**Kick-off: petrol-electric VTOL survey aeroplane**

Our survey customers map pipelines, coast and forest from places without a runway. Multicopters cover too little ground, and catapult aircraft need a landing field. We want an unmanned petrol-electric aeroplane that lifts off and lands vertically. It should also deliver small loads. Plan for 30 a year.

**Flight**
- Take-off mass: 29 kg at most, set by the customers' permits.
- Load: 4 kg under the belly, released on command, hung from an 8 mm steel bail.
- Four hours in the air and 300 km on one filling.
- Five minutes of hover per flight, with lift of at least 1.5 times the weight in reserve for gusts.
- Structure good for 3.8 g at 29 kg. Tail and controls good for 120 km/h.
- Touchdown at 1 m/s without permanent bending.

**Camera**
- The customers' mapping camera looks straight down. Its body is 62 x 100 x 45 mm, its lens 52 mm across and 36 mm long, its mass 480 g, with a 1/4-20 tripod thread. Crews must be able to lift it out in the field.

**Handling**
- Span: 3.5 m at most.
- Taken apart, every piece lies in a van bay of 1.8 x 1.3 m.
- Two people rig it in 15 minutes with pocket keys, without joining loose cables by hand.
- One pull from outside, clear of any turning blade, must make the lift system dead.
- Fuel and batteries must not share a compartment.

**Money**
- Build cost: under 20,000 euros each at this volume.
- Tooling for the whole type: under 25,000 euros.

Layout, materials, processes and suppliers are open. If the targets conflict, say so with numbers.

**Design reasoning**

**What 29 kg has to pay for**

I start with mass. From 29 kg I take 4 kg of load and about 3 kg of fuel, which leaves a budget of 22 kg dry. Covering 300 km in four hours means 75 km/h, or 21 m/s. With a lift-to-drag ratio of 10 the drag is 28 N. At 55 per cent propeller efficiency the engine gives 28 x 21 / 0.55 = 1.1 kW. At 0.5 kg/kWh, four hours take about 2.1 kg, or 2.9 litres. I choose a 3.5 litre tank, filled to 3.3.

Hover is a different load. Each of four rotors holds 29 x 9.81 / 4 = 71 N. A 24 inch disc needs about 0.7 kW in theory and 1.3 kW from the battery, so 5.3 kW in all. A generator for that would be several times the engine that cruise needs. So the batteries do the lifting, and a 35 cm3 two-stroke drives its own propeller directly. Tilting rotors would save the separate lift units, but their pivots and drives would carry the full hover thrust, and they would still need electric power for four hours.

Two 6S 16 Ah packs in series feed 120 A in hover. Using three quarters of the charge gives six minutes. Rotors of 18 inches would need a third more power and would last 4.5 minutes, which is too short.

**Where the rotors, the tail and the pusher go**

The engine sits behind the pod, so camera and pitot probe stay ahead of its exhaust. A single tail boom would pass through its propeller. Two booms, 1060 mm apart, clear it and carry both the lift rotors and the tail, so one structure does two jobs. The rotors stand 730 mm ahead of and behind the middle. Their discs miss the pod by about 130 mm in plan, and the rear ones clear the pusher's disc by over 50 mm.

The wing is 3.05 m in span and 1.08 m2 in area. It must come apart for the van. Two halves would fit, but their joint would carry the root moment, about 380 N m at 3.8 g, and all the boom wiring. I split it just outside the booms instead. There each panel's 316 N of lift acts 0.44 m out, giving 140 N m. The panel's spar is a 32 mm tube with a 1 mm wall, ground to 31.9 mm where it slides 175 mm into the centre spar. Its section modulus there is 694 mm3, so it sees 202 MPa. With a factor of 1.5 that is past 6061, so both main spars are 7075. The centre spar, 35 x 1.6, reaches 348 N m / 1341 mm3 = 260 MPa beside the blocks that hold the pod.

The front booms are 50 x 0.8 tubes. A rotor at full thrust, 127 N, acts 819 mm from the first wing bolt and gives 104 N m, or 69 MPa in the plain tube. The thin wall also bends locally at the bolts. I estimate 365 MPa there with yaw control saturated, so these tubes and the shells under their bolts are 7075 too. Its yield of about 500 MPa leaves a factor of 1.4, short of the spars' 1.5, and fatigue is not yet counted. This stress has to be worked out properly, and if it stands, the shells must grow beyond their 1.5 mm. The tail booms stay 6061.

**Motors, servos and the latch**

In hover each lift motor turns at about 4,700 rpm and gives 1.09 kW / 492 rad/s = 2.2 N m, against 2.5 rated and 4 peak. Its controller draws 30 A, and 72 A for seconds. Thrust follows power to the two-thirds, so 71 x 2.4^(2/3) = 127 N, or 1.79 times the weight. There is no gearing, and the motor's own bearings take the thrust. The engine is rated at 3 N m; cruise at 5,500 rpm asks for 1.9.

At 120 km/h the dynamic pressure is 680 Pa. With a hinge-moment coefficient of 0.5, an aileron needs 0.73 N m, the elevator 1.23 and a rudder 0.32. One type of servo, used at 1.5 N m and stalling at 3.2, drives them all through equal 24 mm levers. The elevator has two. The throttle needs an estimated 0.4 N m and gets the same servo.

A surface can jam against a stalled servo. Its 3.2 N m then put 3.2 / 0.024 = 133 N on the rod, and 151 N at full deflection, 6 mm beside the middle of the nylon horn. An arm 4 mm thick would see about 47 MPa, which is all that printed nylon holds, so it is 6 mm thick and sees 28 MPa. The horn's two screws share about 500 N, and I estimate that the nylon holds each of them to 500 N.

The latch hook's finger is an arc about its pivot, so the load's pull cannot turn it. The notch over it is 9 mm wide and 9 mm high, so the 8 mm bail fits. At 3.8 g the load is 150 N, which bears on the hook and its two cheeks. To open under 4 kg the servo only overcomes friction: 39 N x 0.3 x 23 mm = 0.27 N m.

**Thirty a year, and little tooling**

Carbon laminate would be the lightest shell. It also needs moulds and hours of hand lay-up for every skin, which the cost aim does not allow. I take formed ASA sheet, painted: 1.3 mm for the pod over plywood frames, and 0.5 mm for the wing, bonded to hollow foam cores. The forming tools are simple, and the router trims the edges. This costs mass, as the check shows.

There are 37 kinds of nylon piece. Even at 2,000 euros a mould they would take 74,000 euros, so they are printed from powder. That lets one piece combine bosses, slopes and connector seats. Plywood and flat aluminium parts are laser-cut, tubes are sawn and drilled, and collars are turned. Only the motor mounts are milled.

**Landing, fuel and current**

The two landing bows are bent 7075 strip on sliding nylon feet. With the centre of gravity near x = -20, the rear bow carries 592 / 779 = 76 per cent, so it is 48 x 6 against 42 x 4 in front. Its screws go into bearers that hook into the rear frame and the firewall.

A closed plywood frame parts the tank from the batteries. The arming plug sits in the pod's left side, between the front and rear discs, and one pull opens the lift circuit. A 70 A fuse and a pair of wires serve each controller, which lies in the boom and is cooled by it. Connectors under the wing, over the booms and in the tail collars mate as the structure goes together. Separate packs of 30 Ah in all feed the avionics. At an estimated 5.5 A they last over five hours.

**Putting it together**

Floor and frames go into the tub first, then bows, latch, camera and engine, and after them the trays with batteries' wiring and avionics. The deck closes it, and the tank drops in from above. The centre wing bolts on with four M6, and the front booms hang from it on four M5. In the field the crew slides the tail into its collars and turns two lock bolts, then slides on the panels and sets one screw in each. Lift packs change through the nose hatch, and the camera lifts out through its own lid. The tank comes out only after the centre wing is off, which I accept for a rare job.

**Check against the brief**

- 29 kg with a 4 kg load: missed. My tally of pieces is 24.4 kg with the camera, plus 1.4 kg of cables, against the 22 kg budget. That leaves 3.2 kg for fuel and load together. The latch is rated for 4 kg, and its release under load is to be tested, but the aeroplane cannot lift that within the permit. With fuel for four hours it carries about 1.1 kg. With 4 kg it would weigh 25.8 + 2.1 + 4 = 31.9 kg, so 2.9 kg must come off. Skins and tubes weigh about 4.9 kg now; laminate and carbon, at a higher price, would save some 2.5 kg if they halved that. The printed and plywood pieces must give up the rest; whether they can has to be worked out.
- Four hours and 300 km: fuel volume suffices on paper; to be tested.
- Hover: six minutes and 1.79 times the weight, by calculation; to be tested.
- 3.8 g: met in the main spars by calculation, at 260 MPa against a yield of about 500; a load test must confirm the joints.
- 120 km/h: servo torque is met by calculation; the tail's strength is to be tested. A loose surface can bring the aeroplane down, so the horns and their screws are sized for the servo's full 3.2 N m, by calculation. This must be proved on a jammed surface before any flight.
- 1 m/s touchdown: to be tested. I expect the rear bow to yield from about 1.2 m/s, so the margin is small.
- Camera: met; it passes the lid's opening with 2.5 mm to spare at the tightest boss.
- Span: met, 3.05 m.
- Van: met. The largest piece is 1.63 x 1.15 m with its blades turned along the booms.
- Rigging in 15 minutes: to be tested. Every field joint carries its own connector.
- One-pull disarming, and separate fuel and batteries: met. The plug lies 730 - 305 - 165 = 260 mm behind the front discs, and the cable ways in the closed frame are potted.
- Cost and tooling: not costed. Formed sheet, printed nylon and laser-cut plate serve both aims, but only prices for every piece and forming tool can show whether 20,000 and 25,000 euros hold.

The model that follows still has the full weight. The horns' test, those of the wing joints and the tail, and the stress at the front booms' bolts hold up its release for any flight. The weight holds up only the 4 kg deliveries: would you pay more for a lighter airframe, or start with loads of about 1.1 kg?

design.py (build123d, millimetres) builds the pieces and their assembly, and ends with product, the parts list, where each made piece names the folder of its shop programs. Its other words: bodies: what moves as one, the first standing still; joins: how the copies of a body hold; joints: a tree, each at 0 in the pose drawn; loops: pins that close a linkage; cables: drawn only; order: each copy with the way it comes from, and how far; show: about six seconds of the product at work; carries: the load of its use; yearly: how many are made in a year; spec: the ratings, loads, sizes and flows of such a product; drives: what moves each axis; tools: tool points with their payload; balances: it walks, flies, swims or balances. Part 1 of 5:

FILE: design.py
"""Petrol-electric VTOL survey aeroplane: four lift rotors on twin booms, and one pusher engine."""

import functools
import math
from bisect import bisect
from collections import namedtuple
from itertools import accumulate

from build123d import *

# x points to the nose and y to the left wing; x = 0 lies midway between the rotors. Of a pair, copy 1 is the left one.
SIDES = (1, -1)
GLUE = 0.1  # bond line
PLY, PLY_THICK = 4, 6
PITCHES = {3: 0.5, 4: 0.7, 5: 0.8, 6: 1, 6.35: 1.27, 8: 1.25, 24: 1.5}
TAP_RUNOUT = 3  # pitches of core hole beyond a blind thread

# Wing: flat underneath, 2 degrees of incidence
SPAN, WING_Z = 3050, 440
ROOT_Y, ROOT_LE, ROOT_TE = 560, 72, -328
TIP_Y, TIP_LE, TIP_TE = 1476, 6, -262
PANEL_GAP = 0.2
SKIN = 0.5
CORE_SHELL, CORE_WEB, CORE_R, CORE_NOSE, CORE_TAIL, CORE_CUT = 2, 2.5, 6, 6, 18, 8  # the cores are hollowed from below into channels
COVE_ANGLE, CORE_BAY, BAY_R = 25, 22, 6.5  # how far the webs beside a main spar close round it; a servo's bay
THICKNESS, NOSE_Z = 0.146, 15  # of the chord; height of the leading edge
WEDGE, WEDGE_ANGLE, EDGE_T = 80, 8, 1.6  # the straight rear of every section: length, half angle, trailing edge
UPPER = [(0, 0), (0.016, 0.24), (0.06, 0.52), (0.125, 0.74), (0.25, 0.95), (0.38, 1), (0.56, 0.92), (0.78, 0.66)]  # along, up from the nose
LOWER = [(0, 1), (0.016, 0.55), (0.06, 0.28), (0.14, 0.08), (0.25, 0)]
TIP_ROWS = [(TIP_Y, TIP_LE, TIP_TE, 1, 0), (1492, 2, -260, 0.94, 0), (1507, -10, -256, 0.75, -1), (1518, -34, -245, 0.48, -2), (SPAN / 2, -76, -222, 0.16, -3)]  # y, edges, fullness, droop
TIP_WALL, TIP_PLUG = 1.2, 12
SPAR_X, SPAR_Z, SPAR_D, SPAR_WALL = -60, 22, 35, 1.6
JOINER_D, JOINER_WALL, JOINER_FROM, JOINER_TO, SLIDE_PLAY = 32, 1, 385, 1200, 0.1
REAR_X, REAR_Z, REAR_D, REAR_WALL = -210, 13, 15, 1.6  # rear spar
PIN_D, PIN_WALL, PIN_FROM, PIN_TO, PIN_PLAY = 12, 1, 495, 700, 0.3  # incidence pin
NOSE_L, NOSE_TAPER, NOSE_PLUG, NOSE_WALL = 10, 15, 10, 1.2  # the cones that lead spar and pin into their sockets
LEAD_IN, LEAD_L = 0.4, 2  # on the ends of the centre wing's spars
BLOCK_T, BLOCK_H, BLOCK_TOP, BLOCK_RING, BLOCK_EAR = 12, 9, 46, 3.5, 7  # spar blocks
BLOCK_ROOT, BLOCK_WAIST, PAD_HOLE = 18, 9, 19  # top of a block's beam at the main and near the rear spar; the skin's hole round a bolt's pad
BLOCK_REACH, REAR_BLOCK_REACH = 29, 18  # from a spar to the bolts beside it
POD_BOLT_Y, WING_BOLT_HOLE = 55, 6.6
PANEL_RIBS = (ROOT_Y + PANEL_GAP + PLY / 2, 876)  # at the root, and where the aileron starts
DUCT_X, DUCT_W = 5, 52  # cable way ahead of the spar
BLOCK_SLOT, END_BAY = (-243, -16, 18), (47, 506)  # in the centre core: from, to and width round a pod's block; to and from which y round a boom's
WIDE_SUB, SMALL_SUB = 63.5, 25  # D-subminiature shells 4 and 1, IEC 60807: between their screws
SUB_W, SUB_END, SUB_FLANGE, SUB_GAP, SUB_BODY = 12.5, 2.9, 1, 6.7, (7.5, 10.5, 8)  # flange, the gap between two mated ones, and the body: shorter than the screws' pitch, wide, deep
WIDE_POWER, SMALL_POWER = (-22.5, -15.5, 15.5, 22.5), (-3.5, 3.5)  # size 8 contacts of the layouts 21WA4 and 2W2
SUB_MATED = SUB_GAP + 2 * SUB_FLANGE
ROOT_SUB_Y, ROOT_SUB_Z, PYLON_SUB_Z = 37, -5, 5  # the plugs under the centre wing, at the backs of their flanges
SADDLE_HOLE, PYLON_HOLE, CARRIER_W, CARRIER_WALL, CARRIER_END = (17, 149), (72, 15), 16, 1.6, 6
DRIVER_HOLE = 12  # over the wing's bolts and lock screws
PLUG_X, PLUG_W, PLUG_H, PLUG_L = -124, 20, 12, 12  # aileron connector
RIB_RIM = 7

FLAP_CHORD, FLAP_NOSE, FLAP_BEVEL, FLAP_LAND = 60, 1, 6, 3
HINGE_GAP, HINGE_SPAR = 1.5, 12
HINGE_D, HINGE_REACH, HINGE_NECK = 5, 15, 2.4  # pinned hinge points
AILERON_FROM, AILERON_TO, AILERON_HINGES = 879.5, TIP_Y - 1.5, (-250, -95, 95, 250)
ELEVATOR_HINGES, ELEVATOR_HORN_Y = (-460, -290, -90, 90, 290, 460), 241
RUDDER_FROM, RUDDER_HORN, RUDDER_HINGES = 29, 95, (-40, 65, 165)
AILERON_TRAVEL, TAIL_TRAVEL = 20, 25
HORN_X, HORN_W, HORN_FOOT, HORN_SCREW_Y, HORN_HOLE, HORN_EYE_T, BACKING_TOP = -20, 22, 13, 7, 3.2, 6, 9.5
LEVER, LEVER_T = 24, 4  # length of every servo arm, horn and lever, and thickness of all but the horns
BALL_D, BALL_W, LINK_L, LINK_THREAD = 7, 6, 20, 7  # ball link M3
ROD_LONG, ROD_SHORT, ROD_THROTTLE = 76, 56, 96  # between the balls

# Standard servo, lying on its cover: x forward, y along its output, z inward
SERVO_L, SERVO_W, SERVO_AXIS, SERVO_EARS = 40.4, 20, 10.1, 54.5
SERVO_BOTTOM, SERVO_EAR_Y, SERVO_EAR_T, SERVO_TOP = -42.2, -15.5, 2.5, -5.5
SERVO_MID = SERVO_L / 2 - SERVO_AXIS
SERVO_HOLES = [(SERVO_MID + dx, SERVO_W / 2 + dz) for dx in (-24.75, 24.75) for dz in (-5, 5)]
COVER_Y, COVER_L, COVER_W, COVER_T = -19.5, 74, 65, 2
WINDOW_L, WINDOW_W, WINDOW_R = 59, 49, 3.5
COVER_HOLES = [(SERVO_MID + dx, COVER_Y + dy) for dx in (-33, 33) for dy in (-28.5, 28.5)]
COVER_HOLE, COVER_PILOT, PILOT = 2.6, 1.6, 2.3  # for thread-forming screws of 2.2 and 2.9
SERVO_FRAME_T, SERVO_BOSS_D, SERVO_BOSS_H = 2, 6, 8.5

BOOM_Y, BOOM_Z, BOOM_D, BOOM_WALL = 530, 400, 50, 0.8
BOOM_NOSE, BOOM_TAIL = 895, -1395
BOOM_BORE = BOOM_D - 2 * BOOM_WALL
FRONT_TUBE = (-425, BOOM_NOSE - BOOM_D / 2)
TAIL_TUBE = (-1120, -500)
JOINT_X, LOCK_X, COLLAR_D, COLLAR_PLUG = -455, -482, 52, 40
SPIGOT_D, SPIGOT_L, SPIGOT_BORE, COLLAR_BORE = 45, 55, 42, 45.5
COLLAR_FIT, CONE_FIT, DOWEL_D, DOWEL_L = 48, 47.9, 3, 6  # bonded into a raw bore of 48.05 to 48.75, and clocked by a dowel
CARRIER_LIP, CARRIER_PLAY, SOCKET_CARRIER_L, TAIL_SUB_Z = 1.5, 0.3, 12, 6.6  # the two connectors inside the collars, one above the other
SLEEVE_D, SLEEVE_HOLE, SLEEVE_BORE, SLEEVE_FLANGE, SLEEVE_FLANGE_T = 8, 8.2, 5.3, 12, 1
CLAMP_L, CLAMP_T, CLAMP_ANGLE, SQUEEZE = 32, 1.5, 45, 0.5  # under each bolt; by so much the tube is squeezed before the sleeve seats
CLAMP_Z, SLEEVE_SEAT = -BOOM_D / 2 - GLUE - CLAMP_T, BOOM_D / 2 + GLUE
SLEEVE_L = SLEEVE_SEAT - SQUEEZE - CLAMP_Z
BOOM_BOLTS = (SPAR_X - BLOCK_REACH, REAR_X - REAR_BLOCK_REACH)
BOOM_DUCT_D, BOOM_DUCT_PITCH, PHASE_D, LIGHT_HOLE, BUSH_WALL = 15, 19, 14, 6, 1  # three holes in line take the cables into a boom
DOUBLER_L, DOUBLER_T, DOUBLER_ANGLE = 100, 1.5, 36  # bonded round them
CAP_PLUG, CAP_PLAY, CAP_PAD, COMPASS_SIZE = 18, 0.7, 13, (18, 20, 7)
SADDLE_W, SADDLE_T, SADDLE_PLAY = 30, 15, 0.15  # the play leaves room for the boom's paint
LIGHT_X, LIGHT_L = 200, 44
PYLON_ROWS = [(-332, 4, 48), (-290, 15, 62), (-230, 20, 70), (10, 20, 70), (75, 19, 57), (110, 16, 46), (138, 8, 23)]  # x, half width, top over the boom's axis
PYLON_WALL, PYLON_TURN = 1.6, 45  # it lies on the printer's diagonal
PYLON_WEBS, PYLON_ROOF_X = (-164, -69), 46
ROTOR_X = 730
MOUNT_D, MOUNT_TOP, MOUNT_T, MOUNT_L, MOUNT_W, MOUNT_R, MOUNT_FOOT, MOUNT_BOLT = 76, 34, 2.5, 68, 36, 8, 19, 26
MOUNT_SEAT, MOUNT_COUNTERBORE, MOTOR_HOLE = 29, 8, 4.5  # under the motor screws' heads
MOTOR_D, MOTOR_H, MOTOR_BASE, MOTOR_PCD, MOTOR_SEAT = 86, 28, 7, 36, 38
VENT_D, VENT_PCD, VENT_COUNT = 8, 64, 8  # in the motor's base
LIFT_HUB_D, LIFT_HUB_T, LIFT_PCD, LIFT_PLATE_T, PROP_BORE = 34, 10, 20, 3, 10
LIFT_BLADE = [(12, 20, 8, 0), (45, 34, 6, 17), (100, 54, 5, 17), (170, 48, 4, 11), (250, 32, 3, 8), (292, 18, 2, 6), (305, 6, 1, 6)]  # 24 x 8: radius, chord, thickness, angle
LIFT_ANGLES = (60, 60, 0, 0)
ESC_X, ESC_L, ESC_W, ESC_H, ESC_Z = (620, -630), 80, 34, 18, -15
SHOE_W, SHOE_T, SHOE_XS = 30, 15, (-25, 25)  # from a controller's middle

# Tail
STAB_LE, STAB_HINGE, STAB_T, STAB_HALF = -1146, -1326, 26, 504.5
STAB_CURVES, STAB_REAR_R, STAB_STRAIGHT = [(180, 11), (36, 24), (2.5, 55)], 150, 1  # outer radius and angle of each curve toward the nose
STAB_SPAR_X, STAB_SPAR_D, STAB_SPAR_WALL, STAB_SPAR_HALF, STAB_PLUG_L = -1190, 14, 1, 546, 16
STAB_RIB_Y = STAB_HALF - PLY / 2
STAB_PIN_D, STAB_PIN_L, STAB_PIN_IN = 5, 40, 25
FIN_CANT, FIN_RAKE, FIN_HINGE, FIN_H = 5, 11, -1273, 289
FIN_ROWS = [(15, -1113, 24, 60, 40), (FIN_H, -1239, 21, 50, 21)]  # height over the boom's axis, leading edge, thickness, nose, end of the flat
FIN_CORNER, FIN_CORNER_ANGLE = -1290, 20  # the tip slopes down ahead of this
FIN_WALL, FIN_PAD = 1.2, 12
FIN_PINS, FIN_PIN_D, FIN_PIN_WALL, FIN_PIN_FROM, FIN_PIN_L = (26, 125), 8, 1, -18, 70  # ahead of the hinge
TAIL_DUCT_X, TAIL_DUCT_D = -1213, 15
CONE_X, CONE_WALL, CONE_PLUG = -1320, 1.8, 35

# Pod
BELLY_Z, SEAM_Z, POD_WALL, POD_DRAFT = 260, 345, 1.3, 3
BATTEN_H, BATTEN_T, RIM_Z, ENGINE_SHELF_TOP = 16, 3, SEAM_Z + 1, SEAM_Z + 2  # battens and shelf back the seam; the hatch slides on its rim, clear of the tub's edge
POD_REAR, HATCH_X, POD_NOSE = -340, 240, 805
POD_ROWS = [  # x, half width, bottom, top, and fullness above and below with half the belly's flat
    (POD_REAR, 106, 264, 443, (3.5, 4.5, 1)), (-325, 106, 264, 443, (3.5, 4.5, 1)), (-240, 112, BELLY_Z, 451, (4, 3, 76)), (40, 113, BELLY_Z, 456, (3.5, 3.6, 76)),
    (HATCH_X, 113, BELLY_Z, 454, (2.5, 3.6, 76)), (420, 113, BELLY_Z, 466, (2.4, 3.6, 76)), (590, 107, BELLY_Z, 453, (2.3, 3.2, 70)), (660, 99, BELLY_Z, 439, (2.2, 3.4, 38)),
    (705, 89, 264, 426, (2.15, 3.4, 10)), (755, 71, 277, 404, (2.1, 2.9, 1)), (785, 48, 296, 383, (2.05, 2.5, 1)), (800, 24, 320, 363, (2, 2.2, 1)), (POD_NOSE, 6, 338, 349, (2, 2, 1))]
COWL_ROWS = [(-532, 58, 272, 392, (3.5, 3.5)), (-480, 76, 259, 413, (3, 3)), (-410, 95, 258, 431, (3.2, 3.6)), (*POD_ROWS[0][:4], POD_ROWS[0][4][:2])]
COWL_WALL, COWL_OPENING, COWL_HUB_HOLE = 1.5, (-520, 116), 46
COWL_WINDOW = (-418, 335, 42, 34)  # air inlet in each cheek: x, z, length, height
COWL_SCREW_ANGLES, HATCH_SCREW_ANGLES = (20, 65, 115, 160, 200, 340), (20, 160)  # round the pod's axis
LUG_W, LUG_H, LUG_L, LUG_SCREW, LUG_PEG_D, LUG_PEG_AT, LUG_PLAY, COWL_PAD = 12, 16, 20, 13, 7, 10, 0.05, 4
SADDLE_LINE, SEAT_R, HATCH_GAP = [(-400, 0), (30, 0), (56, 4), (102, 20)], 12, 0.5  # the seat under the wing and the radius of its edge; the gap round the hatch
BAY_OPENINGS, BAY_CORNER = [[(-318, 42), (-250, 66), (-217, 66)], [(-202, 77.5), (-20, 77.5)]], 8  # under the wing; the tank lifts out through the second
LID_X, LID_L, LID_W, LID_R, LID_GAP, LID_LEDGE, LEDGE_T, LEDGE_RIM = 165, 122, 116, 14, 0.4, 4, 3, 10  # second hatch, over camera and latch
LID_GRIP = (26, 2.5, 7)
FLOOR_Z = BELLY_Z + POD_WALL + GLUE
FLOOR_TOP = FLOOR_Z + PLY
FLOOR_FROM, FLOOR_TO, FLOOR_W, FLOOR_NOTCH = -232, 595, 150, 3  # the frames drop into its notches
FLOOR_WINDOWS = [(-105, 130, 126), (325, 124, 120), (480, 130, 120)]
BOW_X = (572, -207)
REAR_FRAME_X, MAIN_FRAME_X, HATCH_FRAME_X = BOW_X[1] - PLY_THICK / 2, -13, HATCH_X - PLY_THICK  # rear faces
CRADLE_XS = (400, 250)  # two like frames under the equipment tray
BOW_FRAME_T = 12  # the frame over the front bow
NOSE_FRAMES = [(CRADLE_XS[0], PLY), (BOW_X[0] - BOW_FRAME_T / 2, BOW_FRAME_T), (660, PLY)]
FRAME_SILL, FRAME_OPENING, HATCH_LINTEL, REAR_LINTEL, LINTEL_WINDOW = 279, 176, 412, 365, (397, 64, 40)
REAR_SILL, REAR_ARCH = 335, (112, 12)  # the rear frame's sill carries the bow's bearers; width and height of the arch under it
SIDE_WAY_Y, SIDE_WAY_Z, SIDE_WAY_D = 99.5, 356, 11  # cable ways past the tank; those in the main frame are potted with fuel-proof sealant
DRAIN_AT, DRAIN_D = (-180, 80), 6  # at both sides of the tank's bay, outboard of the silencer
BRACKET_L, BRACKET_W, BRACKET_H, BRACKET_LEG, BRACKET_FLANGE, BRACKET_BOLT = 25, 15, 40, 8, 10, 18
BRACKET_SCREWS = (-18, -33)  # below its top
BRACKET_Z = WING_Z - POD_WALL - GLUE
RIM_END, RIM_OPENING = 785, [(246, 97), (560, 94), (712, 72)]
HATCH_RING_FROM, HOOK_X, HOOK_WINDOW = 275, 758, 40
BOW_R, BOW_KNEE, BOW_TRACK, BOW_ANKLE, BOW_FOOT_W = 36, 102, 532, 44, 20
FRONT_BOW, REAR_BOW = (42, 4), (48, 6)  # width and thickness; the rear one carries three quarters of the weight
BOW_BOLTS, BOW_HOLE, BOW_PLATE = (26, 50), 5.5, (40, 16, 5)
BEARER_W, BEARER_H, BEARER_TENON, BEARER_THREAD = 12, 10, 5, 8  # the rear bow's bearers: width, depth, depth in the firewall, and the blind thread
BEARER_HOOK, BEARER_NOSE, BEARER_GUSSET = 31, 7, (9, 22)  # a hook's height over the floor and its depth; how far its back lies behind the bow at top and foot
SOLE, FOOT_H, FOOT_WALL = 4, 26, 3  # nylon feet slide, so that the bows can spread
TRAY_FROM, TRAY_TO, TRAY_T, TRAY_R, TRAY_SPACER = -22, 232, 1.5, 2, 10
TRAY_Z = BELLY_Z - TRAY_SPACER - TRAY_T
TRAY_HALF, TRAY_FLARE, TRAY_SIDE, TRAY_LUG_TOP, TRAY_LUG_W = 100, 17, 285, 303, 20
TRAY_LUGS, TRAY_OPENING = (0, 55, 190), (182, 56, 150)
TRAY_BOLTS = [(x, y) for x in (0, 221) for y in (62, -62)]
AERIAL_L, AERIAL_KNUCKLE, AERIAL_HOLE, AERIAL_BENDS = 150, 14, 6.5, (20, 12, 7)
TOP_AERIAL, DOWN_AERIAL, SIDE_AERIAL = (205, 127), (218, -88), (135, 275)  # x and angle; x, y; x, z
LAMP_AT, FILLER_AT, VENT_AT, BAY_VENT_AT, PITOT_Z = (555, 203), (-272, 25), (-250, 36), (-220, 208), 326  # x and angle
PITOT_D, PITOT_SEAT = 6.35, (14, 9)  # 1/4 inch tube; diameter and length of its seat inside the nose
FITTING_HOLE, LAMP_HOLE, PITOT_HOLE, HATCH_HOLE, COAX_HOLE, SKIN_HOLE_REACH = 8.2, 6.5, 6.6, 3.5, 8, 6
ARMING_AT, ARMING_HOLE, ARMING_BOX = (165, -13), 25, (30, 30, 22)  # in the left side, reached between the rotors: x and angle

# Engine: 35 cm3 two-stroke, cylinder down
ENGINE_X, ENGINE_Z, ENGINE_LUG_T, HUB_X = -420, 350, 6, -568
ENGINE_BOLTS = [(y, ENGINE_Z + z) for y in (30, -30) for z in (35, -35)]  # M5 on 60 x 70
BUFFER_D, BUFFER_L, BUFFER_STUD, BUFFER_HOLE = 20, 20, 18, 6.6  # rubber mount 20 x 20 with two studs M6
STANDOFF_D, STANDOFF_THREADS = 12, [(6, 20), (5, 14)]  # size and length at the mount's and at the engine's end
STANDOFF_L = POD_REAR - BUFFER_L - ENGINE_X
CYLINDER_X, HEAD_Z, SILENCER_X, PIPE_Y, PIPE_END = -478, 232, -411, 33, 181
THROTTLE_X, THROTTLE_Y, THROTTLE_TRAVEL = -395, 15, 75
PUSHER_HUB_D, PUSHER_HUB_T, PUSHER_PCD, PUSHER_WASHER_T, PUSHER_ANGLE = 44, 20, 28, 4, -8
PUSHER_BLADE = [(12, 32, 18, 0), (45, 32, 14, 26), (95, 42, 9, 23), (150, 39, 6, 15), (205, 26, 4, 11), (228, 9, 2, 10)]  # 18 x 10
FIREWALL_HOLES = {"ignition": (64, 394, 12), "starter": (-62, 394, 12), "fuel": (-8, 386, 9)}  # y, z, diameter
HOSE_Z, HOSE_YS, HOSE_HOLE = 430, (-14, 0, 14), 8  # feed, filler and vent
IGNITION_Y, STARTER_Y = 60, -60  # on the firewall, under the cowl
FILTER_AT, SERVO_WAY, SHELF_WINDOW = (-236, HOSE_YS[0]), (-228, -43), (-286, 68, 72, 44)  # on the engine shelf

# Inside the pod
TANK_X, TANK_L, TANK_W, TANK_H, TANK_R, STOPPER_D, STOPPER_AHEAD = -119.5, 160, 152, 152, 10, 44, -20
TANK_TRAY_FROM, TANK_TRAY_W, TANK_TRAY_H, TANK_STOP_H = -184, 100, 6, 26
TANK_Z = FLOOR_TOP + GLUE + TANK_TRAY_H
STRAP_W, STRAP_T, TANK_STRAP_X, BATTERY_STRAPS = 25, 1.2, -100, (550, 646)
LATCH_X, LATCH_Z, LATCH_TRAVEL, LATCH_PIN_D = 20, 283, 60, 5
CHEEK_T, CHEEK_GAP, CHEEK_FEET, LATCH_SLOT = 6, 4.4, (-20, 32), (6, 38, 36)  # from the pivot
HOOK_IN, HOOK_OUT, EYE_W = 23, 29, 9
CHEEK_THREAD, CHEEK_BORE, HOOK_BORE = 8, LATCH_PIN_D - 0.03, LATCH_PIN_D + 0.03  # the pin is pressed into the cheeks, and the hook runs on it
CAMERA_X, CAMERA_SIZE, LENS_D, LENS_L, LENS_HOLE = 182, (62, 100, 45), 52, 36, 58
CRADLE_T, CRADLE_H, DAMPER_T = 3, 32, 5
RANGER_Y, RANGER_HOLE = 58, 18
SHELF_Z, SHELF_PLAN = 288, [(HATCH_X, 95), (560, 95), (660, 80), (706, 66)]  # equipment tray
SHELF_TOP = SHELF_Z + PLY
BATTERY_X, BATTERY_SIZE, PACK_SIZE = 598, (192, 66, 77), (145, 66, 23)  # each lift pack lies on an avionics pack
BATTERY_Y, BATTERY_PLAY = 35, 0.5
STOP_W, STOP_T, STOP_H, STOP_SCREW, STOP_RIBS = 104, 3, 46, (13, 36), (-51, -22, 22, 51)  # the stops at both ends of the packs
OUTLET_AT, OUTLET_SIZE, OUTLET_EAR, POLE_PITCH, PACK_PLUG_SIZE = (472, 50), (22, 40, 26), 25, 18, (16, 34, 34)  # the lift packs' sockets and plugs
BAR_X, BAR_W, BAR_L, BAR_T, BAR_Y, BAR_PITCH, BAR_FIXING = 318, 26, 76, 2, 44, 15, 13
BAR_BLOCK_T, LUG_T, LUG_REACH, LUG_AXIS = 8, 1.2, 22, 4
MIDI_PITCH, MIDI_T = 30, 0.8  # bolt-down fuses, ISO 8820-5
BAR_Z = SHELF_TOP + BAR_BLOCK_T
FEED_Y, FEED_Z = BAR_Y + BAR_PITCH, BAR_Z + BAR_T + LUG_AXIS
FUSE_X, SENSOR_X = 415, 400
STARTER_FUSE_AT, STARTER_FUSE_SIZE = (352, 21), (14, 38, 16)
PILLARS, PILLAR_H = [(x, y) for x in (290, 432) for y in (89, -89)], 60
DECK_Z, DECK_FROM, DECK_TO, DECK_W = SHELF_TOP + PILLAR_H, 272, 442, 188  # avionics tray
DECK_TOP = DECK_Z + PLY
BOARD_AT, BOARD_L, BOARD_W, BOARD_T, BOARD_HOLES, BOARD_LIFT = (334, -34), 120, 100, 1.6, (112, 92), 10
BOARD_TOP = DECK_TOP + BOARD_LIFT + BOARD_T
REAR_HEADERS = ("throttle", "camera", "right aileron", "right rudder", "right elevator", "right boom", "left boom", "left elevator", "left rudder", "left aileron", "latch", "ignition")
HEADERS = {**{name: (-47 + 21 * (k % 2), 7.4 * (k - 5.5)) for k, name in enumerate(REAR_HEADERS)},
           "pack A": (54, 14), "pack B": (54, -14), "switch": (44, 0), "autopilot": (18, 43), "radio": (36, -44)}  # on the board
PILOT_SIZE, RADIO_SIZE, RECEIVER_SIZE, RANGER_SIZE = (84, 44, 22), (44, 70, 18), (44, 44, 14), (34, 24, 18)
FUSE_SIZE, SENSOR_SIZE, IGNITION_SIZE, STARTER_SIZE, FILTER_SIZE = (60, 22, 22), (44, 26, 22), (64, 24, 42), (60, 36, 16), (22, 46)
PILOT_AT, RADIO_AT, RECEIVER_AT = (322, 44), (419, -30), (414, 44)
SWITCH_WAY = (378, 24)  # where the master switch's lead comes up through the tray
SWITCH_AT = (SWITCH_WAY[0], -11)  # in the pod's left side: x and angle


def tan(angle):
    return math.tan(math.radians(angle))


def cos(angle):
    return math.cos(math.radians(angle))


def sin(angle):
    return math.sin(math.radians(angle))


def frame(origin, z=(0, 0, 1), x=None):
    return Plane(origin, x_dir=x, z_dir=z).location


def across(y):
    """The upright plane at y, on which a section is drawn as x and height. It extrudes toward -y."""
    return Plane.XZ.offset(-y)


def point(place, x=0, y=0, z=0):
    return (place * Pos(x, y, z)).position


def way(place, x=0, y=0, z=0):
    return point(place, x, y, z) - place.position


def bore(start, along, d, length):
    return Solid.make_cylinder(d / 2, length, Plane(start, z_dir=along))


def blind_thread(start, along, size, length):
    return bore(start, along, size, length) + bore(start, along, size - PITCHES[size], length + TAP_RUNOUT * PITCHES[size])


def rounded(corners):
    """An outline from corners with their radii."""
    with BuildSketch() as outline:
        Polygon(*[corner[:2] for corner in corners], align=None)
        for x, y, r in corners:
            if r:
                fillet(outline.vertices().sort_by_distance((x, y))[0], r)
    return outline.sketch


def closed(first, second):
    """Two runs of edges, from the same end to the same end, joined into one outline."""
    ends = [(first[0] @ 0, second[0] @ 0), (first[-1] @ 1, second[-1] @ 1)]
    start, end = ([Edge.make_line(a, b)] if (a - b).length > 1e-6 else [] for a, b in ends)
    return Wire([*first, *end, *second[::-1], *start])


UP, DOWN = (Align.CENTER, Align.CENTER, Align.MIN), (Align.CENTER, Align.CENTER, Align.MAX)
FLIP = Rot(180, 0, 0)
SWEEP = math.degrees(math.atan2(TIP_TE - ROOT_TE, TIP_Y - ROOT_Y))


# ---------------------------------------------------------------- lofted bodies

def arch(x, half, high, power, flat, slope, mid):
    """The edges of a section above or below its widest line at height mid, with a flat in their middle. Fullness 2 is an ellipse and 6 nearly square; it leans in by slope."""
    lean = min(slope * abs(high), 0.6 * half)
    turns = [k * math.pi / 400 for k in range(401)]
    rise = [abs(math.sin(t)) ** (2 / power) if 0 < k < 400 else 0 for k, t in enumerate(turns)]
    fine = [Vector(x, (half - flat - lean * r) * math.copysign(round(abs(math.cos(t)), 9) ** (2 / power), math.cos(t)), mid + high * r) for t, r in zip(turns, rise)]
    run = [0, *accumulate((b - a).length for a, b in zip(fine, fine[1:]))]
    spots = [(bisect(run, s := run[-1] * k / 16) - 1, s) for k in range(1, 16)]
    points = [fine[0], *(fine[i] + (fine[i + 1] - fine[i]) * ((s - run[i]) / (run[i + 1] - run[i])) for i, s in spots), fine[-1]]
    start, level, end = (along.normalized() * (run[-1] / 16) for along in (Vector(0, -lean, high), Vector(0, -1, 0), Vector(0, -lean, -high)))
    if not flat:
        return [Edge.make_spline(points, [start, end], parameters=list(range(17)), scale=False)]
    left, right = (Edge.make_spline([p + Vector(0, side * flat) for p in run], ways, parameters=list(range(9)), scale=False)
                   for side, run, ways in zip(SIDES, (points[:9], points[8:]), ([start, level], [level, end])))
    return [left, Edge.make_line(left @ 1, right @ 0), right]


def ring(x, half, z0, z1, above, below, flat=0, slope=0, mid=0):
    """A section across x."""
    return Wire([*arch(x, half, z1 - mid, above, 0, slope, mid), *arch(x, half, z0 - mid, below, flat, slope, mid)])


def even(rows, count):
    """Rows at even steps, on curves that pass through the given ones and never overshoot them."""
    steps = [math.hypot(b[0] - a[0], max(abs(v - u) for u, v in zip(a[1:4], b[1:4]))) for a, b in zip(rows, rows[1:])]
    rates = [[(v - u) / h for u, v in zip(a, b)] for a, b, h in zip(rows, rows[1:], steps)]
    slopes = [rates[0], *([2 * p * q / (p + q) if p * q > 0 else 0 for p, q in zip(a, b)] for a, b in zip(rates, rates[1:])), rates[-1]]
    out = []
    for i in range(count):
        s, k = i * sum(steps) / (count - 1), 0
        while k < len(steps) - 1 and s > steps[k]:
            s, k = s - steps[k], k + 1
        t, h = s / steps[k], steps[k]
        out.append([(1 + 2 * t) * (1 - t) ** 2 * a + t * (1 - t) ** 2 * h * p + t * t * (3 - 2 * t) * b + t * t * (t - 1) * h * q for a, b, p, q in zip(rows[k], rows[k + 1], slopes[k], slopes[k + 1])])
    return out


def shrunk(rows, wall):
    """The rows of the room behind a wall."""
    out = []
    for k, row in enumerate(rows):
        a, b = rows[max(k - 1, 0)], rows[min(k + 1, len(rows) - 1)]
        slopes = [(b[i] - a[i]) / (b[0] - a[0]) for i in (1, 2, 3)]
        along = (slopes[0] + (slopes[2] - slopes[1]) / 2) / 2
        back = wall * along / math.hypot(1, along)
        fuller = [n + wall * (1 - 2 ** (1 / n - 0.5)) * n * n / (0.62 * max(row[1], 80)) for n in row[4:6]]  # keeps the wall even round the corners
        out.append([row[0] + back, *(row[i + 1] + sign * wall * math.hypot(1, s) + s * back for i, (sign, s) in enumerate(zip((-1, 1, -1), slopes))), *fuller, *row[6:]])
    return out


def lofted(rows, mid, draft=0):
    return Solid.make_loft([ring(*row, slope=tan(draft), mid=mid) for row in rows])


POD_MID = SEAM_Z - 1


@functools.cache
def pod_rows(wall=0):
    rows = [(*row[:4], *row[4]) for row in POD_ROWS]
    return shrunk(even([(POD_REAR - 20, *rows[0][1:]), *rows], 64), wall)


def pod_row(x, wall):
    rows = pod_rows(wall)
    k = bisect([row[0] for row in rows], x)
    t = (x - rows[k - 1][0]) / (rows[k][0] - rows[k - 1][0])
    return [u + t * (v - u) for u, v in zip(rows[k - 1], rows[k])]


@functools.cache
def pod_loft(wall=0):
    return lofted(pod_rows(wall), POD_MID, POD_DRAFT)


def wing_seat(z):
    """All that lies above the seat on which the wing rests at height z."""
    line = [(x, z + up) for x, up in SADDLE_LINE]
    outline = Wire.make_polygon([*line, (line[-1][0], z + 80), (line[0][0], z + 80)])
    return Solid.extrude(across(150) * Face(outline), (0, -300, 0))


def slab(x0, x1, z0, z1):
    return Solid.make_box(x1 - x0, 400, z1 - z0, Plane((x0, -200, z0)))


def seated(body, wall):
    """A body with the wing's seat cut into it, and the seat's edge rounded."""
    body -= wing_seat(WING_Z - wall)
    seat = [face for face in body.faces().filter_by(GeomType.PLANE) if face.normal_at().Z > 0.7]
    return body.fillet(SEAT_R - wall, [edge for face in seat for edge in face.edges() if edge.geom_type != GeomType.LINE])


@functools.cache
def pod_body(wall=0):
    """The pod with the wing's seat; with a wall, the room inside it."""
    return seated(pod_loft(wall), wall)


def pod_shell(body, x0, x1, z0, z1):
    """A stretch of the wall of pod_loft or pod_body."""
    return (body() & slab(x0, x1, z0, z1)) - body(POD_WALL)


@functools.cache
def cowl_body(wall=0):
    rows = shrunk(even([(*row[:4], *row[4]) for row in COWL_ROWS], 12), wall)
    rows[0][0], rows[-1][0] = COWL_ROWS[0][0] + wall, POD_REAR - 0.3 + wall
    return lofted(rows, POD_MID, POD_DRAFT)


@functools.cache
def on_skin(x, angle, square=False):
    """The place on pod or cowl at x and at an angle round its axis, with z pointing out; square: z has no part along x."""
    skin = pod_loft() if x > POD_REAR else cowl_body()
    ray = Axis((x, 0, POD_MID), (0, cos(angle), sin(angle)))
    spot, normal = max(skin.find_intersection_points(ray), key=lambda hit: (hit[0] - ray.position).dot(ray.direction))
    normal = Vector(0 if square else normal.X, normal.Y, normal.Z).normalized()
    return frame(spot, normal, Vector(1, 0, 0) - normal * normal.X)


def frame_outline(*faces):
    """What fits inside the pod at both faces of a frame, drawn as y and z."""
    a, b = (pod_row(x, POD_WALL + GLUE) for x in faces)
    row = [0, min(a[1], b[1]), max(a[2], b[2]), min(a[3], b[3]), *map(min, a[4:], b[4:])]
    with BuildSketch() as outline:
        add(Plane.YZ.to_local_coords(Face(ring(*row, tan(POD_DRAFT), POD_MID))))
        with Locations((0, FLOOR_Z)):
            Rectangle(300, WING_Z - POD_WALL - GLUE - FLOOR_Z + 50 * (faces[0] > ROOT_LE), align=(Align.CENTER, Align.MIN), mode=Mode.INTERSECT)
        if corners := outline.vertices().filter_by_position(Axis.Y, WING_Z - 2, WING_Z):
            fillet(corners, SEAT_R)
    return outline.sketch


def plan_outline(x0, x1, z, gap=2 * GLUE):
    """What fits inside the pod at a height z near its seam."""
    stations = [x0 + (x1 - x0) * sin(90 * k / 32) for k in range(33)]
    hits = [max(pod_loft(POD_WALL).find_intersection_points(Axis((x, 0, z), (0, 1, 0))), key=lambda hit: hit[0].Y) for x in stations]
    return Face(closed(*([Edge.make_spline([Vector(spot.X, side * (spot.Y - gap / abs(normal.Y))) for spot, normal in hits])] for side in (-1, 1))))


def mirrored_plan(points):
    return [*((x, -y) for x, y in points), *points[::-1]]


# ---------------------------------------------------------------- wing sections

def wing_edges(y):
    t = max(abs(y) - ROOT_Y, 0) / (TIP_Y - ROOT_Y)
    return ROOT_LE + t * (TIP_LE - ROOT_LE), ROOT_TE + t * (TIP_TE - ROOT_TE)


def curve(points, steps, first, last, inset):
    line = Edge.make_spline(points, [first, last], parameters=steps, scale=False)
    if inset:
        points = [p + Vector(-t.Y, t.X) * inset for p in points for t in [line.tangent_at(p)]]
        line = Edge.make_spline(points, [first * (1 - abs(inset) / 25), last], parameters=steps, scale=False)
    return line


def wing_lines(le, te, inset=0, cut=0, full=1):
    """Upper and lower side of a wing section from the nose back, inset from the outside, and ending cut short of the trailing edge."""
    run, nose, top, slope = le - te - WEDGE, NOSE_Z * full, THICKNESS * (le - te) * full, tan(2 * WEDGE_ANGLE) * full
    points = [*(Vector(le - u * run, nose + (top - nose) * up) for u, up in UPPER), Vector(te + WEDGE, EDGE_T + slope * WEDGE)]
    upper = curve(points, [*(math.sqrt(u) for u, _ in UPPER), 1], Vector(0, 1.8 * (top - nose)), Vector(-1, -slope) * 2 * run, inset)
    points = [Vector(le - u * run, nose * up) for u, up in LOWER]
    lower = curve(points, [math.sqrt(u) for u, _ in LOWER], Vector(0, -4 * nose), Vector(-run, 0), -inset)
    return ([upper, Edge.make_line(upper @ 1, (te + cut, EDGE_T + slope * cut - inset * math.hypot(1, slope)))], [lower, Edge.make_line(lower @ 1, (te + cut, inset))])


def wing_face(le, te, inset=0, cut=0, full=1):
    return Face(closed(*wing_lines(le, te, inset, cut, full)))


def skin_section(y, upper):
    outer, inner = (wing_lines(*wing_edges(y), inset, upper * inset * sin(2 * WEDGE_ANGLE))[not upper] for inset in (0, SKIN))
    return across(y) * Face(closed(outer, inner))


def wing_height(y, x):
    return wing_face(*wing_edges(y)).intersect(Edge.make_line((x, -1), (x, 99))).edges()[0].length


def on_wing(x, y):
    """The place on the centre wing's upper skin, with z pointing out."""
    return frame((x, y, wing_height(y, x)), (wing_height(y, x - 0.5) - wing_height(y, x + 0.5), 0, 1), (0, 1, 0))


def flap_half(x):
    """Half the thickness of the wedge at x ahead of a hinge."""
    return EDGE_T / 2 + (FLAP_CHORD + x) * tan(WEDGE_ANGLE)


def tail_line(le, hinge, thick, nose, flat, wedge, inset=0, end=HINGE_GAP, side=1):
    """One side of a tail section, from the nose back to end ahead of the hinge."""
    half, low = thick / 2 - inset, inset / cos(WEDGE_ANGLE)
    quarter = [Vector(le - nose + (nose - inset) * cos(a), side * half * sin(a)) for a in range(0, 91, 15)]
    start, stop = Vector(hinge + flat, side * half), Vector(hinge + wedge, side * (flap_half(wedge) - low))
    return [Edge.make_spline(quarter, [Vector(0, side * half), Vector(inset - nose, 0)], parameters=[math.radians(a) for a in range(0, 91, 15)], scale=False),
            Edge.make_line(quarter[-1], start), Edge.make_spline([start, stop], [Vector(-1, 0), Vector(-1, -side * tan(WEDGE_ANGLE))]),
            Edge.make_line(stop, (hinge + end, side * (flap_half(end) - low)))]


def stab_arc(spot, slope, radius, angle):
    """Bends forward and down from a spot at which the line falls by slope."""
    centre = spot - Vector(sin(slope), cos(slope)) * radius
    return Edge.make_three_point_arc(*(centre + Vector(sin(a), cos(a)) * radius for a in (slope, slope + angle / 2, slope + angle)))


def stab_line(inset=0, end=HINGE_GAP, side=1):
    """One side of the stabilizer's section, from the nose back to end ahead of the hinge: arcs with straights between."""
    top, slope, front = STAB_T / 2 - inset, 0, []
    spot = Vector(0, top)
    for radius, angle in STAB_CURVES:
        front.append(stab_arc(spot, slope, radius - inset, angle))
        slope += angle
        spot = front[-1] @ 1 + Vector(cos(slope), -sin(slope)) * (STAB_STRAIGHT if slope < 90 else (front[-1] @ 1).Y)
        front.append(Edge.make_line(front[-1] @ 1, spot))
    front = [edge.translate((STAB_LE - inset - spot.X, 0)) for edge in front]
    shoulder = STAB_HINGE + (STAB_T / 2 - flap_half(0)) / tan(WEDGE_ANGLE) + STAB_REAR_R * tan(WEDGE_ANGLE / 2)
    rear = stab_arc(Vector(shoulder, top), 0, STAB_REAR_R - inset, -WEDGE_ANGLE)
    tail = Vector(STAB_HINGE + end, flap_half(end) - inset / cos(WEDGE_ANGLE))
    edges = [*(edge.reversed() for edge in front[::-1]), Edge.make_line(front[0] @ 0, rear @ 0), rear, Edge.make_line(rear @ 1, tail)]
    return [edge.rotate(Axis.X, 90 - 90 * side) for edge in edges]


def fin_section(row, inset=0):
    height, le, thick, nose, flat = row
    return Pos(0, 0, height) * Face(closed(*(tail_line(le, FIN_HINGE - height * tan(FIN_RAKE), thick, nose, flat, 4, inset, HINGE_GAP + inset, side) for side in SIDES)))


# ---------------------------------------------------------------- where things stand

WING, STAB = Pos(0, 0, WING_Z), Pos(0, 0, BOOM_Z)
BOOMS = [Pos(0, side * BOOM_Y, BOOM_Z) for side in SIDES]
FIN_LEAN = Rot(FIN_CANT, 0, 0)  # of the left fin
FINS = [boom * Rot(side * FIN_CANT, 0, 0) for boom, side in zip(BOOMS, SIDES)]
FIN_AXIS = Pos(FIN_HINGE, 0, 0) * Rot(0, -FIN_RAKE, 0)  # z runs up the rudder's hinge
FIN_TIP = Pos(FIN_CORNER, 0, FIN_H) * Rot(0, FIN_CORNER_ANGLE, 0)
MOTORS = [boom * Pos(x, 0, 0) for x in (ROTOR_X, -ROTOR_X) for boom in BOOMS]  # front left, front right, rear left, rear right
ALONG_X = Rot(0, 90, 0)
AILERON_Y = (AILERON_FROM + AILERON_TO) / 2
AILERON_HINGE_Z = flap_half(0) * cos(WEDGE_ANGLE)
AILERON_HINGE_BACK = (FLAP_CHORD * cos(WEDGE_ANGLE) - EDGE_T / 2 * sin(WEDGE_ANGLE)) / cos(SWEEP)

# A servo's linkage is a parallelogram. seat: under its cover; hand: the side of its pushrod; axis: of the lever that it drives; lean: of both levers; thick: of the driven one.
Linkage = namedtuple("Linkage", "name seat hand axis rod lean thick")


def linkage(name, axis, depth, hand, rod, lean=0, thick=HORN_EYE_T):
    """axis lies depth inward of the face that carries the cover."""
    return Linkage(name, axis * Pos(math.sqrt(rod ** 2 - (depth - SERVO_W / 2) ** 2), hand * (thick - LEVER_T) / 2, -depth), hand, axis, rod, lean, thick)


def aileron_linkage(side, name=""):
    axis = WING * Pos(wing_edges(AILERON_Y)[1] + AILERON_HINGE_BACK, side * AILERON_Y, AILERON_HINGE_Z) * Rot(0, 0, -side * SWEEP)
    return linkage(name, axis, AILERON_HINGE_Z, side, ROD_LONG, -WEDGE_ANGLE)


def rudder_linkage(side, fin=Location(), name=""):
    return linkage(name, fin * FIN_AXIS * Pos(0, 0, RUDDER_HORN / cos(FIN_RAKE)) * Rot(-90 * side, 0, 0), FIN_PAD, -side, ROD_SHORT)


LINKAGES = [
    aileron_linkage(1, "left aileron"), aileron_linkage(-1, "right aileron"),
    *(linkage(f"{name} elevator", STAB * Pos(STAB_HINGE, side * ELEVATOR_HORN_Y, 0), STAB_T / 2, -side, ROD_LONG) for name, side in zip(("left", "right"), SIDES)),
    rudder_linkage(1, FINS[0], "left rudder"), rudder_linkage(-1, FINS[1], "right rudder"),
    linkage("throttle", Pos(THROTTLE_X, THROTTLE_Y, ENGINE_Z) * FLIP, ENGINE_SHELF_TOP + GLUE + SERVO_FRAME_T - ENGINE_Z, -1, ROD_THROTTLE, THROTTLE_TRAVEL / 2, LEVER_T),
    linkage("latch", Pos(LATCH_X, 0, LATCH_Z) * FLIP, SERVO_W / 2, 1, ROD_LONG, -LATCH_TRAVEL / 2, LEVER_T),
]
AILERON_LINKS, ELEVATOR_LINKS, RUDDER_LINKS, (THROTTLE_LINK, LATCH_LINK) = LINKAGES[0:2], LINKAGES[2:4], LINKAGES[4:6], LINKAGES[6:]


def lever(link):
    return link.axis * Rot(0, link.lean, 0)


def arm(link):
    return link.seat * Pos(0, 0, SERVO_W / 2) * Rot(0, link.lean, 0)


def ball_places(link):
    """The balls on the servo's arm and on the driven lever: z along their screws, x toward the other ball."""
    ends = [point(place, 0, link.hand * (thick + BALL_W) / 2, -LEVER) for place, thick in ((arm(link), LEVER_T), (lever(link), link.thick))]
    return [frame(a, way(link.seat, y=link.hand), b - a) for a, b in (ends, ends[::-1])]


def servo_window(hand):
    with BuildSketch() as window:
        with Locations((SERVO_MID, hand * COVER_Y)):
            RectangleRounded(WINDOW_L, WINDOW_W, WINDOW_R)
    return window.sketch


def cover_holes(hand):
    return [(x, hand * y) for x, y in COVER_HOLES]


def servo_opening(seat, hand, hole, depth=5):
    """The window for a servo and the holes for its cover's screws."""
    with BuildPart() as opening:
        with BuildSketch(Plane(seat * Pos(0, 0, -1))):
            add(servo_window(hand))
            with Locations(*cover_holes(hand)):
                Circle(hole / 2)
        extrude(amount=depth + 1)
    return opening.part


AILERONS = [lever(AILERON_LINKS[0]), lever(AILERON_LINKS[1]) * FLIP]
ELEVATOR = STAB * Pos(STAB_HINGE, 0, 0)
RUDDERS = [RUDDER_LINKS[0].axis * FLIP, RUDDER_LINKS[1].axis]
HINGES = [*(flap * Pos(0, y, 0) for flap in AILERONS for y in AILERON_HINGES), *(ELEVATOR * Pos(0, y, 0) for y in ELEVATOR_HINGES), *(flap * Pos(0, y, 0) for flap in RUDDERS for y in RUDDER_HINGES)]


# ---------------------------------------------------------------- wing

def make_centre_upper_skin():
    with BuildPart() as skin:
        extrude(skin_section(ROOT_Y, True), 2 * ROOT_Y, dir=(0, -1, 0))
        with Locations(*driver_places()):
            Cylinder(DRIVER_HOLE / 2, 6, mode=Mode.SUBTRACT)
    return skin.part


POD_BOLT_XS = (MAIN_FRAME_X - BRACKET_BOLT, REAR_FRAME_X - BRACKET_BOLT)
POD_BOLTS = [(x, side * POD_BOLT_Y) for x in POD_BOLT_XS for side in SIDES]


def driver_places():
    return [on_wing(x, y) for x, y in (*POD_BOLTS, *((SPAR_X, side * BOOM_Y) for side in SIDES))]


def saddle_hole():
    with BuildSketch() as opening:
        with Locations((DUCT_X, 0)):
            RectangleRounded(*SADDLE_HOLE, 3)
    return opening.sketch


def underside_openings():
    """For the blocks' pads, and for the connectors to pod and booms."""
    with BuildSketch() as openings:
        with Locations(*POD_BOLTS, *[(x, side * BOOM_Y) for x in BOOM_BOLTS for side in SIDES]):
            Circle(PAD_HOLE / 2)
        with Locations(*[(DUCT_X, side * BOOM_Y) for side in SIDES]):
            RectangleRounded(*PYLON_HOLE, 3)
        add(saddle_hole())
    return openings.sketch


def make_centre_lower_skin():
    with BuildPart() as skin:
        extrude(skin_section(ROOT_Y, False), 2 * ROOT_Y, dir=(0, -1, 0))
        with BuildSketch():
            add(underside_openings())
        extrude(amount=8, both=True, mode=Mode.SUBTRACT)
    return skin.part


def aileron_notch():
    """The aileron's cut-out in a left skin, from the trailing edge round to the tip."""
    y0, y1, back = AILERON_FROM - 1.5, TIP_Y + 10, AILERON_HINGE_BACK + 2.5
    return [(wing_edges(y0)[1] - 10, y0), (wing_edges(y0)[1] + back, y0), (wing_edges(y1)[1] + back, y1)]


NOTCH_R = 1.5  # the cutter's corner
WEDGE_PLANE = Plane((ROOT_TE, ROOT_Y, EDGE_T), x_dir=(1, 0, tan(2 * WEDGE_ANGLE)), z_dir=(-1, tan(SWEEP), 1 / tan(2 * WEDGE_ANGLE)))  # the flat rear of the left upper skin


def on_wedge(x, y):
    spot = WEDGE_PLANE.to_local_coords(Vector(x, y, EDGE_T + (x - wing_edges(y)[1]) * tan(2 * WEDGE_ANGLE)))
    return spot.X, spot.Y


@functools.cache
def panel_skin(upper):
    notch = aileron_notch()
    with BuildPart() as skin:
        loft([skin_section(y, upper) for y in (ROOT_Y + PANEL_GAP, TIP_Y)], ruled=True)
        with BuildSketch(WEDGE_PLANE if upper else Plane.XY) as cut:
            corners = [on_wedge(*corner) if upper else corner for corner in (*notch, (notch[0][0], notch[2][1]))]
            Polygon(*corners, align=None)
            fillet(cut.vertices().sort_by_distance(corners[1])[0], NOTCH_R)
        extrude(amount=5, both=True, mode=Mode.SUBTRACT)
        if not upper:
            add(servo_opening(WING.inverse() * AILERON_LINKS[0].seat, 1, COVER_HOLE), mode=Mode.SUBTRACT)
        split(bisect_by=Plane.XZ.offset(GLUE - TIP_Y))
    return skin.part


def right_hand(left):
    with BuildPart() as right:
        add(left)
        mirror(about=Plane.XZ, mode=Mode.REPLACE)
    return right.part


def make_left_upper_skin():
    return panel_skin(True)


def make_left_lower_skin():
    return panel_skin(False)


def make_right_upper_skin():
    return right_hand(panel_skin(True))


def make_right_lower_skin():
    return right_hand(panel_skin(False))


def wing_rib(y, spar, pin=0, plug=False):
    """The rib at y, with holes for a spar and a rear tube of those diameters, and a window or the aileron's connector."""
    le, te = wing_edges(y + PLY / 2)
    front, back = SPAR_X - 30, te + 70
    nose = ((le + SPAR_X) / 2, 0.47 * THICKNESS * (le - te), 0.4 * THICKNESS * (le - te) * (y > ROOT_Y))
    with BuildPart() as rib:
        with BuildSketch() as outline:
            add(wing_face(le, te, SKIN + GLUE, 12))
            for x, z, d in ((SPAR_X, SPAR_Z, spar + GLUE), (REAR_X, REAR_Z, pin and pin + GLUE), nose):
                if d:
                    with Locations((x, z)):
                        Circle(d / 2, mode=Mode.SUBTRACT)
            if plug:
                with Locations((PLUG_X, SPAR_Z)):
                    Rectangle(PLUG_W + 2 * GLUE, PLUG_H + 2 * GLUE, mode=Mode.SUBTRACT)
            else:
                with BuildSketch(mode=Mode.SUBTRACT) as window:
                    Polygon((back, RIB_RIM), (front, RIB_RIM), *((x, wing_height(y, x) - RIB_RIM) for x in (front, back)), align=None)
                    fillet(window.vertices(), 3)
        extrude(amount=PLY)
    return rib.part


def make_end_rib():
    return wing_rib(ROOT_Y - PLY, SPAR_D, REAR_D, plug=True)


def make_panel_rib(number):
    y = PANEL_RIBS[number - 1]
    return wing_rib(y, JOINER_D, PIN_D * (y < PIN_TO), plug=number == 1)

# A foam core is ruled between two ends. Each has its y, its upper and lower side, and the walls of its channels; tubes: x, z, diameter, and the angle to which the foam closes round it.
Core, CoreEnd = namedtuple("Core", "ends tubes"), namedtuple("CoreEnd", "y lines channels")


def spread(x0, x1, count):
    """So many channels side by side, with a web between them and at both sides."""
    pitch = (x1 - x0 - CORE_WEB) / count
    return [(x0 + k * pitch + CORE_WEB, x0 + (k + 1) * pitch) for k in range(count)]


def flanks(x, d, angle=0):
    """The rear and the front of a tube's bond line, at an angle above its middle."""
    return [x + side * (d + GLUE) / 2 * cos(angle) for side in (-1, 1)]


def ceiling(end, x):
    return Face(closed(*end.lines)).intersect(Edge.make_line((x, -99), (x, 99))).edges()[0].bounding_box().max.Y - CORE_SHELL


def wing_core_end(y, cut, spar, rear, counts):
    """counts: of the channels behind the rear tube, between the tubes and ahead of the spar; none ahead makes room for the duct."""
    le, te = wing_edges(y)
    walls = [te + max(cut, CORE_TAIL), *(flanks(REAR_X, rear) if rear else ()), *flanks(SPAR_X, spar), le - CORE_NOSE]
    channels = [channel for x0, x1, count in zip(walls[::2], walls[1::2], counts) for channel in spread(x0, x1, count)]
    if y < ROOT_Y:
        duct = (DUCT_X - DUCT_W / 2, DUCT_X + DUCT_W / 2)
        channels += [*spread(walls[-2], duct[0], 1), duct, *spread(duct[1], walls[-1], 1)]
    return CoreEnd(y, wing_lines(le, te, SKIN + GLUE, cut), [*channels, flanks(SPAR_X, spar, COVE_ANGLE)])


def centre_core():
    return Core([wing_core_end(side * (ROOT_Y - PLY - GLUE), CORE_CUT, SPAR_D, REAR_D, (3, 4)) for side in (-1, 1)], [(SPAR_X, SPAR_Z, SPAR_D, COVE_ANGLE), (REAR_X, REAR_Z, REAR_D, 90)])


def inner_core():
    ys = (PANEL_RIBS[0] + PLY / 2 + GLUE, PANEL_RIBS[1] - PLY / 2 - GLUE)
    return Core([wing_core_end(y, CORE_CUT, JOINER_D, PIN_D, (3, 4, 3)) for y in ys], [(SPAR_X, SPAR_Z, JOINER_D, COVE_ANGLE), (REAR_X, REAR_Z, PIN_D, 90)])


def outer_core():
    ys, cut = (PANEL_RIBS[1] + PLY / 2 + GLUE, TIP_Y - TIP_PLUG - 1), AILERON_HINGE_BACK + HINGE_REACH + 1
    return Core([wing_core_end(y, cut, JOINER_D, 0, (5, 2)) for y in ys], [(SPAR_X, SPAR_Z, JOINER_D, COVE_ANGLE)])


def foam_core(core, pockets=()):
    """pockets: plans, each with the height to which it is cut from below."""
    below, (y0, y1) = -STAB_T, (end.y for end in core.ends)
    with BuildPart() as part:
        loft([across(end.y) * Face(closed(*end.lines)) for end in core.ends], ruled=True)
        for pair in zip(*(end.channels for end in core.ends)):
            loft([across(end.y) * rounded([(x0, below, 0), (x1, below, 0), (x1, ceiling(end, x1), CORE_R), (x0, ceiling(end, x0), CORE_R)]).face() for end, (x0, x1) in zip(core.ends, pair)],
                 ruled=True, mode=Mode.SUBTRACT)
        for x, z, d, angle in core.tubes:
            with BuildSketch(across(y1 + 1)):
                with Locations((x, z)):
                    Circle((d + GLUE) / 2)
                    Rectangle(d + GLUE, z - below, align=(Align.CENTER, Align.MAX))
                with Locations((x, z + d / 2 * sin(angle) + 1)):
                    Rectangle(2 * d, d, align=(Align.CENTER, Align.MIN), mode=Mode.SUBTRACT)
            extrude(amount=y1 - y0 + 2, mode=Mode.SUBTRACT)
        for plan, top in pockets:
            with BuildSketch(Plane.XY.offset(below)):
                add(plan)
            extrude(amount=top - below, mode=Mode.SUBTRACT)
    return part.part


def block_windows():
    with BuildSketch() as windows:
        for side in SIDES:
            for x1, y0, y1 in ((BLOCK_SLOT[1], POD_BOLT_Y - BLOCK_SLOT[2] / 2, POD_BOLT_Y + BLOCK_SLOT[2] / 2), (*END_BAY, ROOT_Y + BAY_R)):
                with Locations(((BLOCK_SLOT[0] + x1) / 2, side * (y0 + y1) / 2)):
                    RectangleRounded(x1 - BLOCK_SLOT[0], y1 - y0, BAY_R)
    return [(windows.sketch, THICKNESS * (ROOT_LE - ROOT_TE))]


def servo_bays(body, links):
    """In the core of the wing or of the stabilizer."""
    bays = []
    for link in links:
        seat = body.inverse() * link.seat
        with BuildSketch() as bay:
            with Locations(Pos(0, 0, -seat.position.Z) * seat * Pos(SERVO_MID, link.hand * COVER_Y)):
                RectangleRounded(COVER_L + 8, COVER_W + 10, BAY_R)
        bays.append((bay.sketch, seat.position.Z + CORE_BAY))
    return bays


def make_centre_core():
    return foam_core(centre_core(), block_windows())


@functools.cache
def make_left_inner_core():
    return foam_core(inner_core())


@functools.cache
def make_left_outer_core():
    return foam_core(outer_core(), servo_bays(WING, AILERON_LINKS[:1]))


def make_right_inner_core():
    return right_hand(make_left_inner_core())


def make_right_outer_core():
    return right_hand(make_left_outer_core())


def tube(d, wall, start, end, holes=(), ground=None, play=SLIDE_PLAY):
    """A tube along x. holes: (x, diameter, 1 for the top wall, -1 for the bottom one, 0 for both). Up to x = ground it is ground to slide with so much play."""
    with BuildPart() as part:
        with BuildSketch(Plane.YZ.offset(start)):
            Circle(d / 2)
            Circle(d / 2 - wall, mode=Mode.SUBTRACT)
        extrude(amount=end - start)
        if ground:
            with BuildSketch(Plane.YZ.offset(start)):
                Circle(d)
                Circle((d - play) / 2, mode=Mode.SUBTRACT)
            extrude(amount=ground - start, mode=Mode.SUBTRACT)
        for x, hole, side in holes:
            with Locations((x, 0, side * d)):
                Cylinder(hole / 2, 2 * d, mode=Mode.SUBTRACT)
    return part.part


SPAR_HOLES, JOINER_HOLES = [(side * BOOM_Y, 5.5, 1) for side in SIDES], [(BOOM_Y, 5.2, 1)]


def sockets(inner):
    """The stretches at both ends of a spar that are honed for tubes which reach in to y = inner."""
    return [(-ROOT_Y, 5 - inner), (inner - 5, ROOT_Y)]


def socket_spar(d, wall, socket_d, inner, holes=()):
    with BuildPart() as spar:
        add(tube(d, wall, -ROOT_Y, ROOT_Y, holes))
        add([bore((start, 0, 0), (1, 0, 0), socket_d, end - start) for start, end in sockets(inner)], mode=Mode.SUBTRACT)
        with BuildSketch():  # a lead-in outside and inside each end
            for side in SIDES:
                for r, into in ((d / 2, -1), (socket_d / 2, 1)):
                    corners = [(side * (ROOT_Y - LEAD_L), r), (side * ROOT_Y, r + into * LEAD_IN), (side * ROOT_Y, r - into), (side * (ROOT_Y - LEAD_L), r - into)]
                    Polygon(*corners[::-side * into], align=None)
        revolve(axis=Axis.X, mode=Mode.SUBTRACT)
    return spar.part


def make_centre_spar():
    return socket_spar(SPAR_D, SPAR_WALL, JOINER_D, JOINER_FROM, SPAR_HOLES)


def make_rear_spar():
    return socket_spar(REAR_D, REAR_WALL, PIN_D, PIN_FROM)


def make_panel_spar():
    return tube(JOINER_D, JOINER_WALL, JOINER_FROM, JOINER_TO, JOINER_HOLES, ground=ROOT_Y)


def make_incidence_pin():
    return tube(PIN_D, PIN_WALL, PIN_FROM, PIN_TO, ground=ROOT_Y, play=PIN_PLAY)


def nose_cone(d, wall):
    """Bonded into the end of a tube, which lies below z = 0."""
    r, plug, tip = d / 2 - 0.3, d / 2 - wall - GLUE, d / 2 - 0.3 - NOSE_L * tan(NOSE_TAPER)
    return turned([(plug - NOSE_WALL, -NOSE_PLUG), (plug - 0.3, -NOSE_PLUG), (plug, 1 - NOSE_PLUG), (plug, 0), (r, 0), (tip, NOSE_L), (tip - NOSE_WALL, NOSE_L), (plug - NOSE_WALL, 2)])


def make_spar_nose():
    return nose_cone(JOINER_D, JOINER_WALL)


def make_pin_nose():
    return nose_cone(PIN_D, PIN_WALL)


BLOCK_FOOT, BLOCK_PAD = SKIN + GLUE, -POD_WALL - GLUE
BLOCK_BORES = [(SPAR_X, SPAR_Z, SPAR_D + 0.25), (REAR_X, REAR_Z, REAR_D + 0.25)]
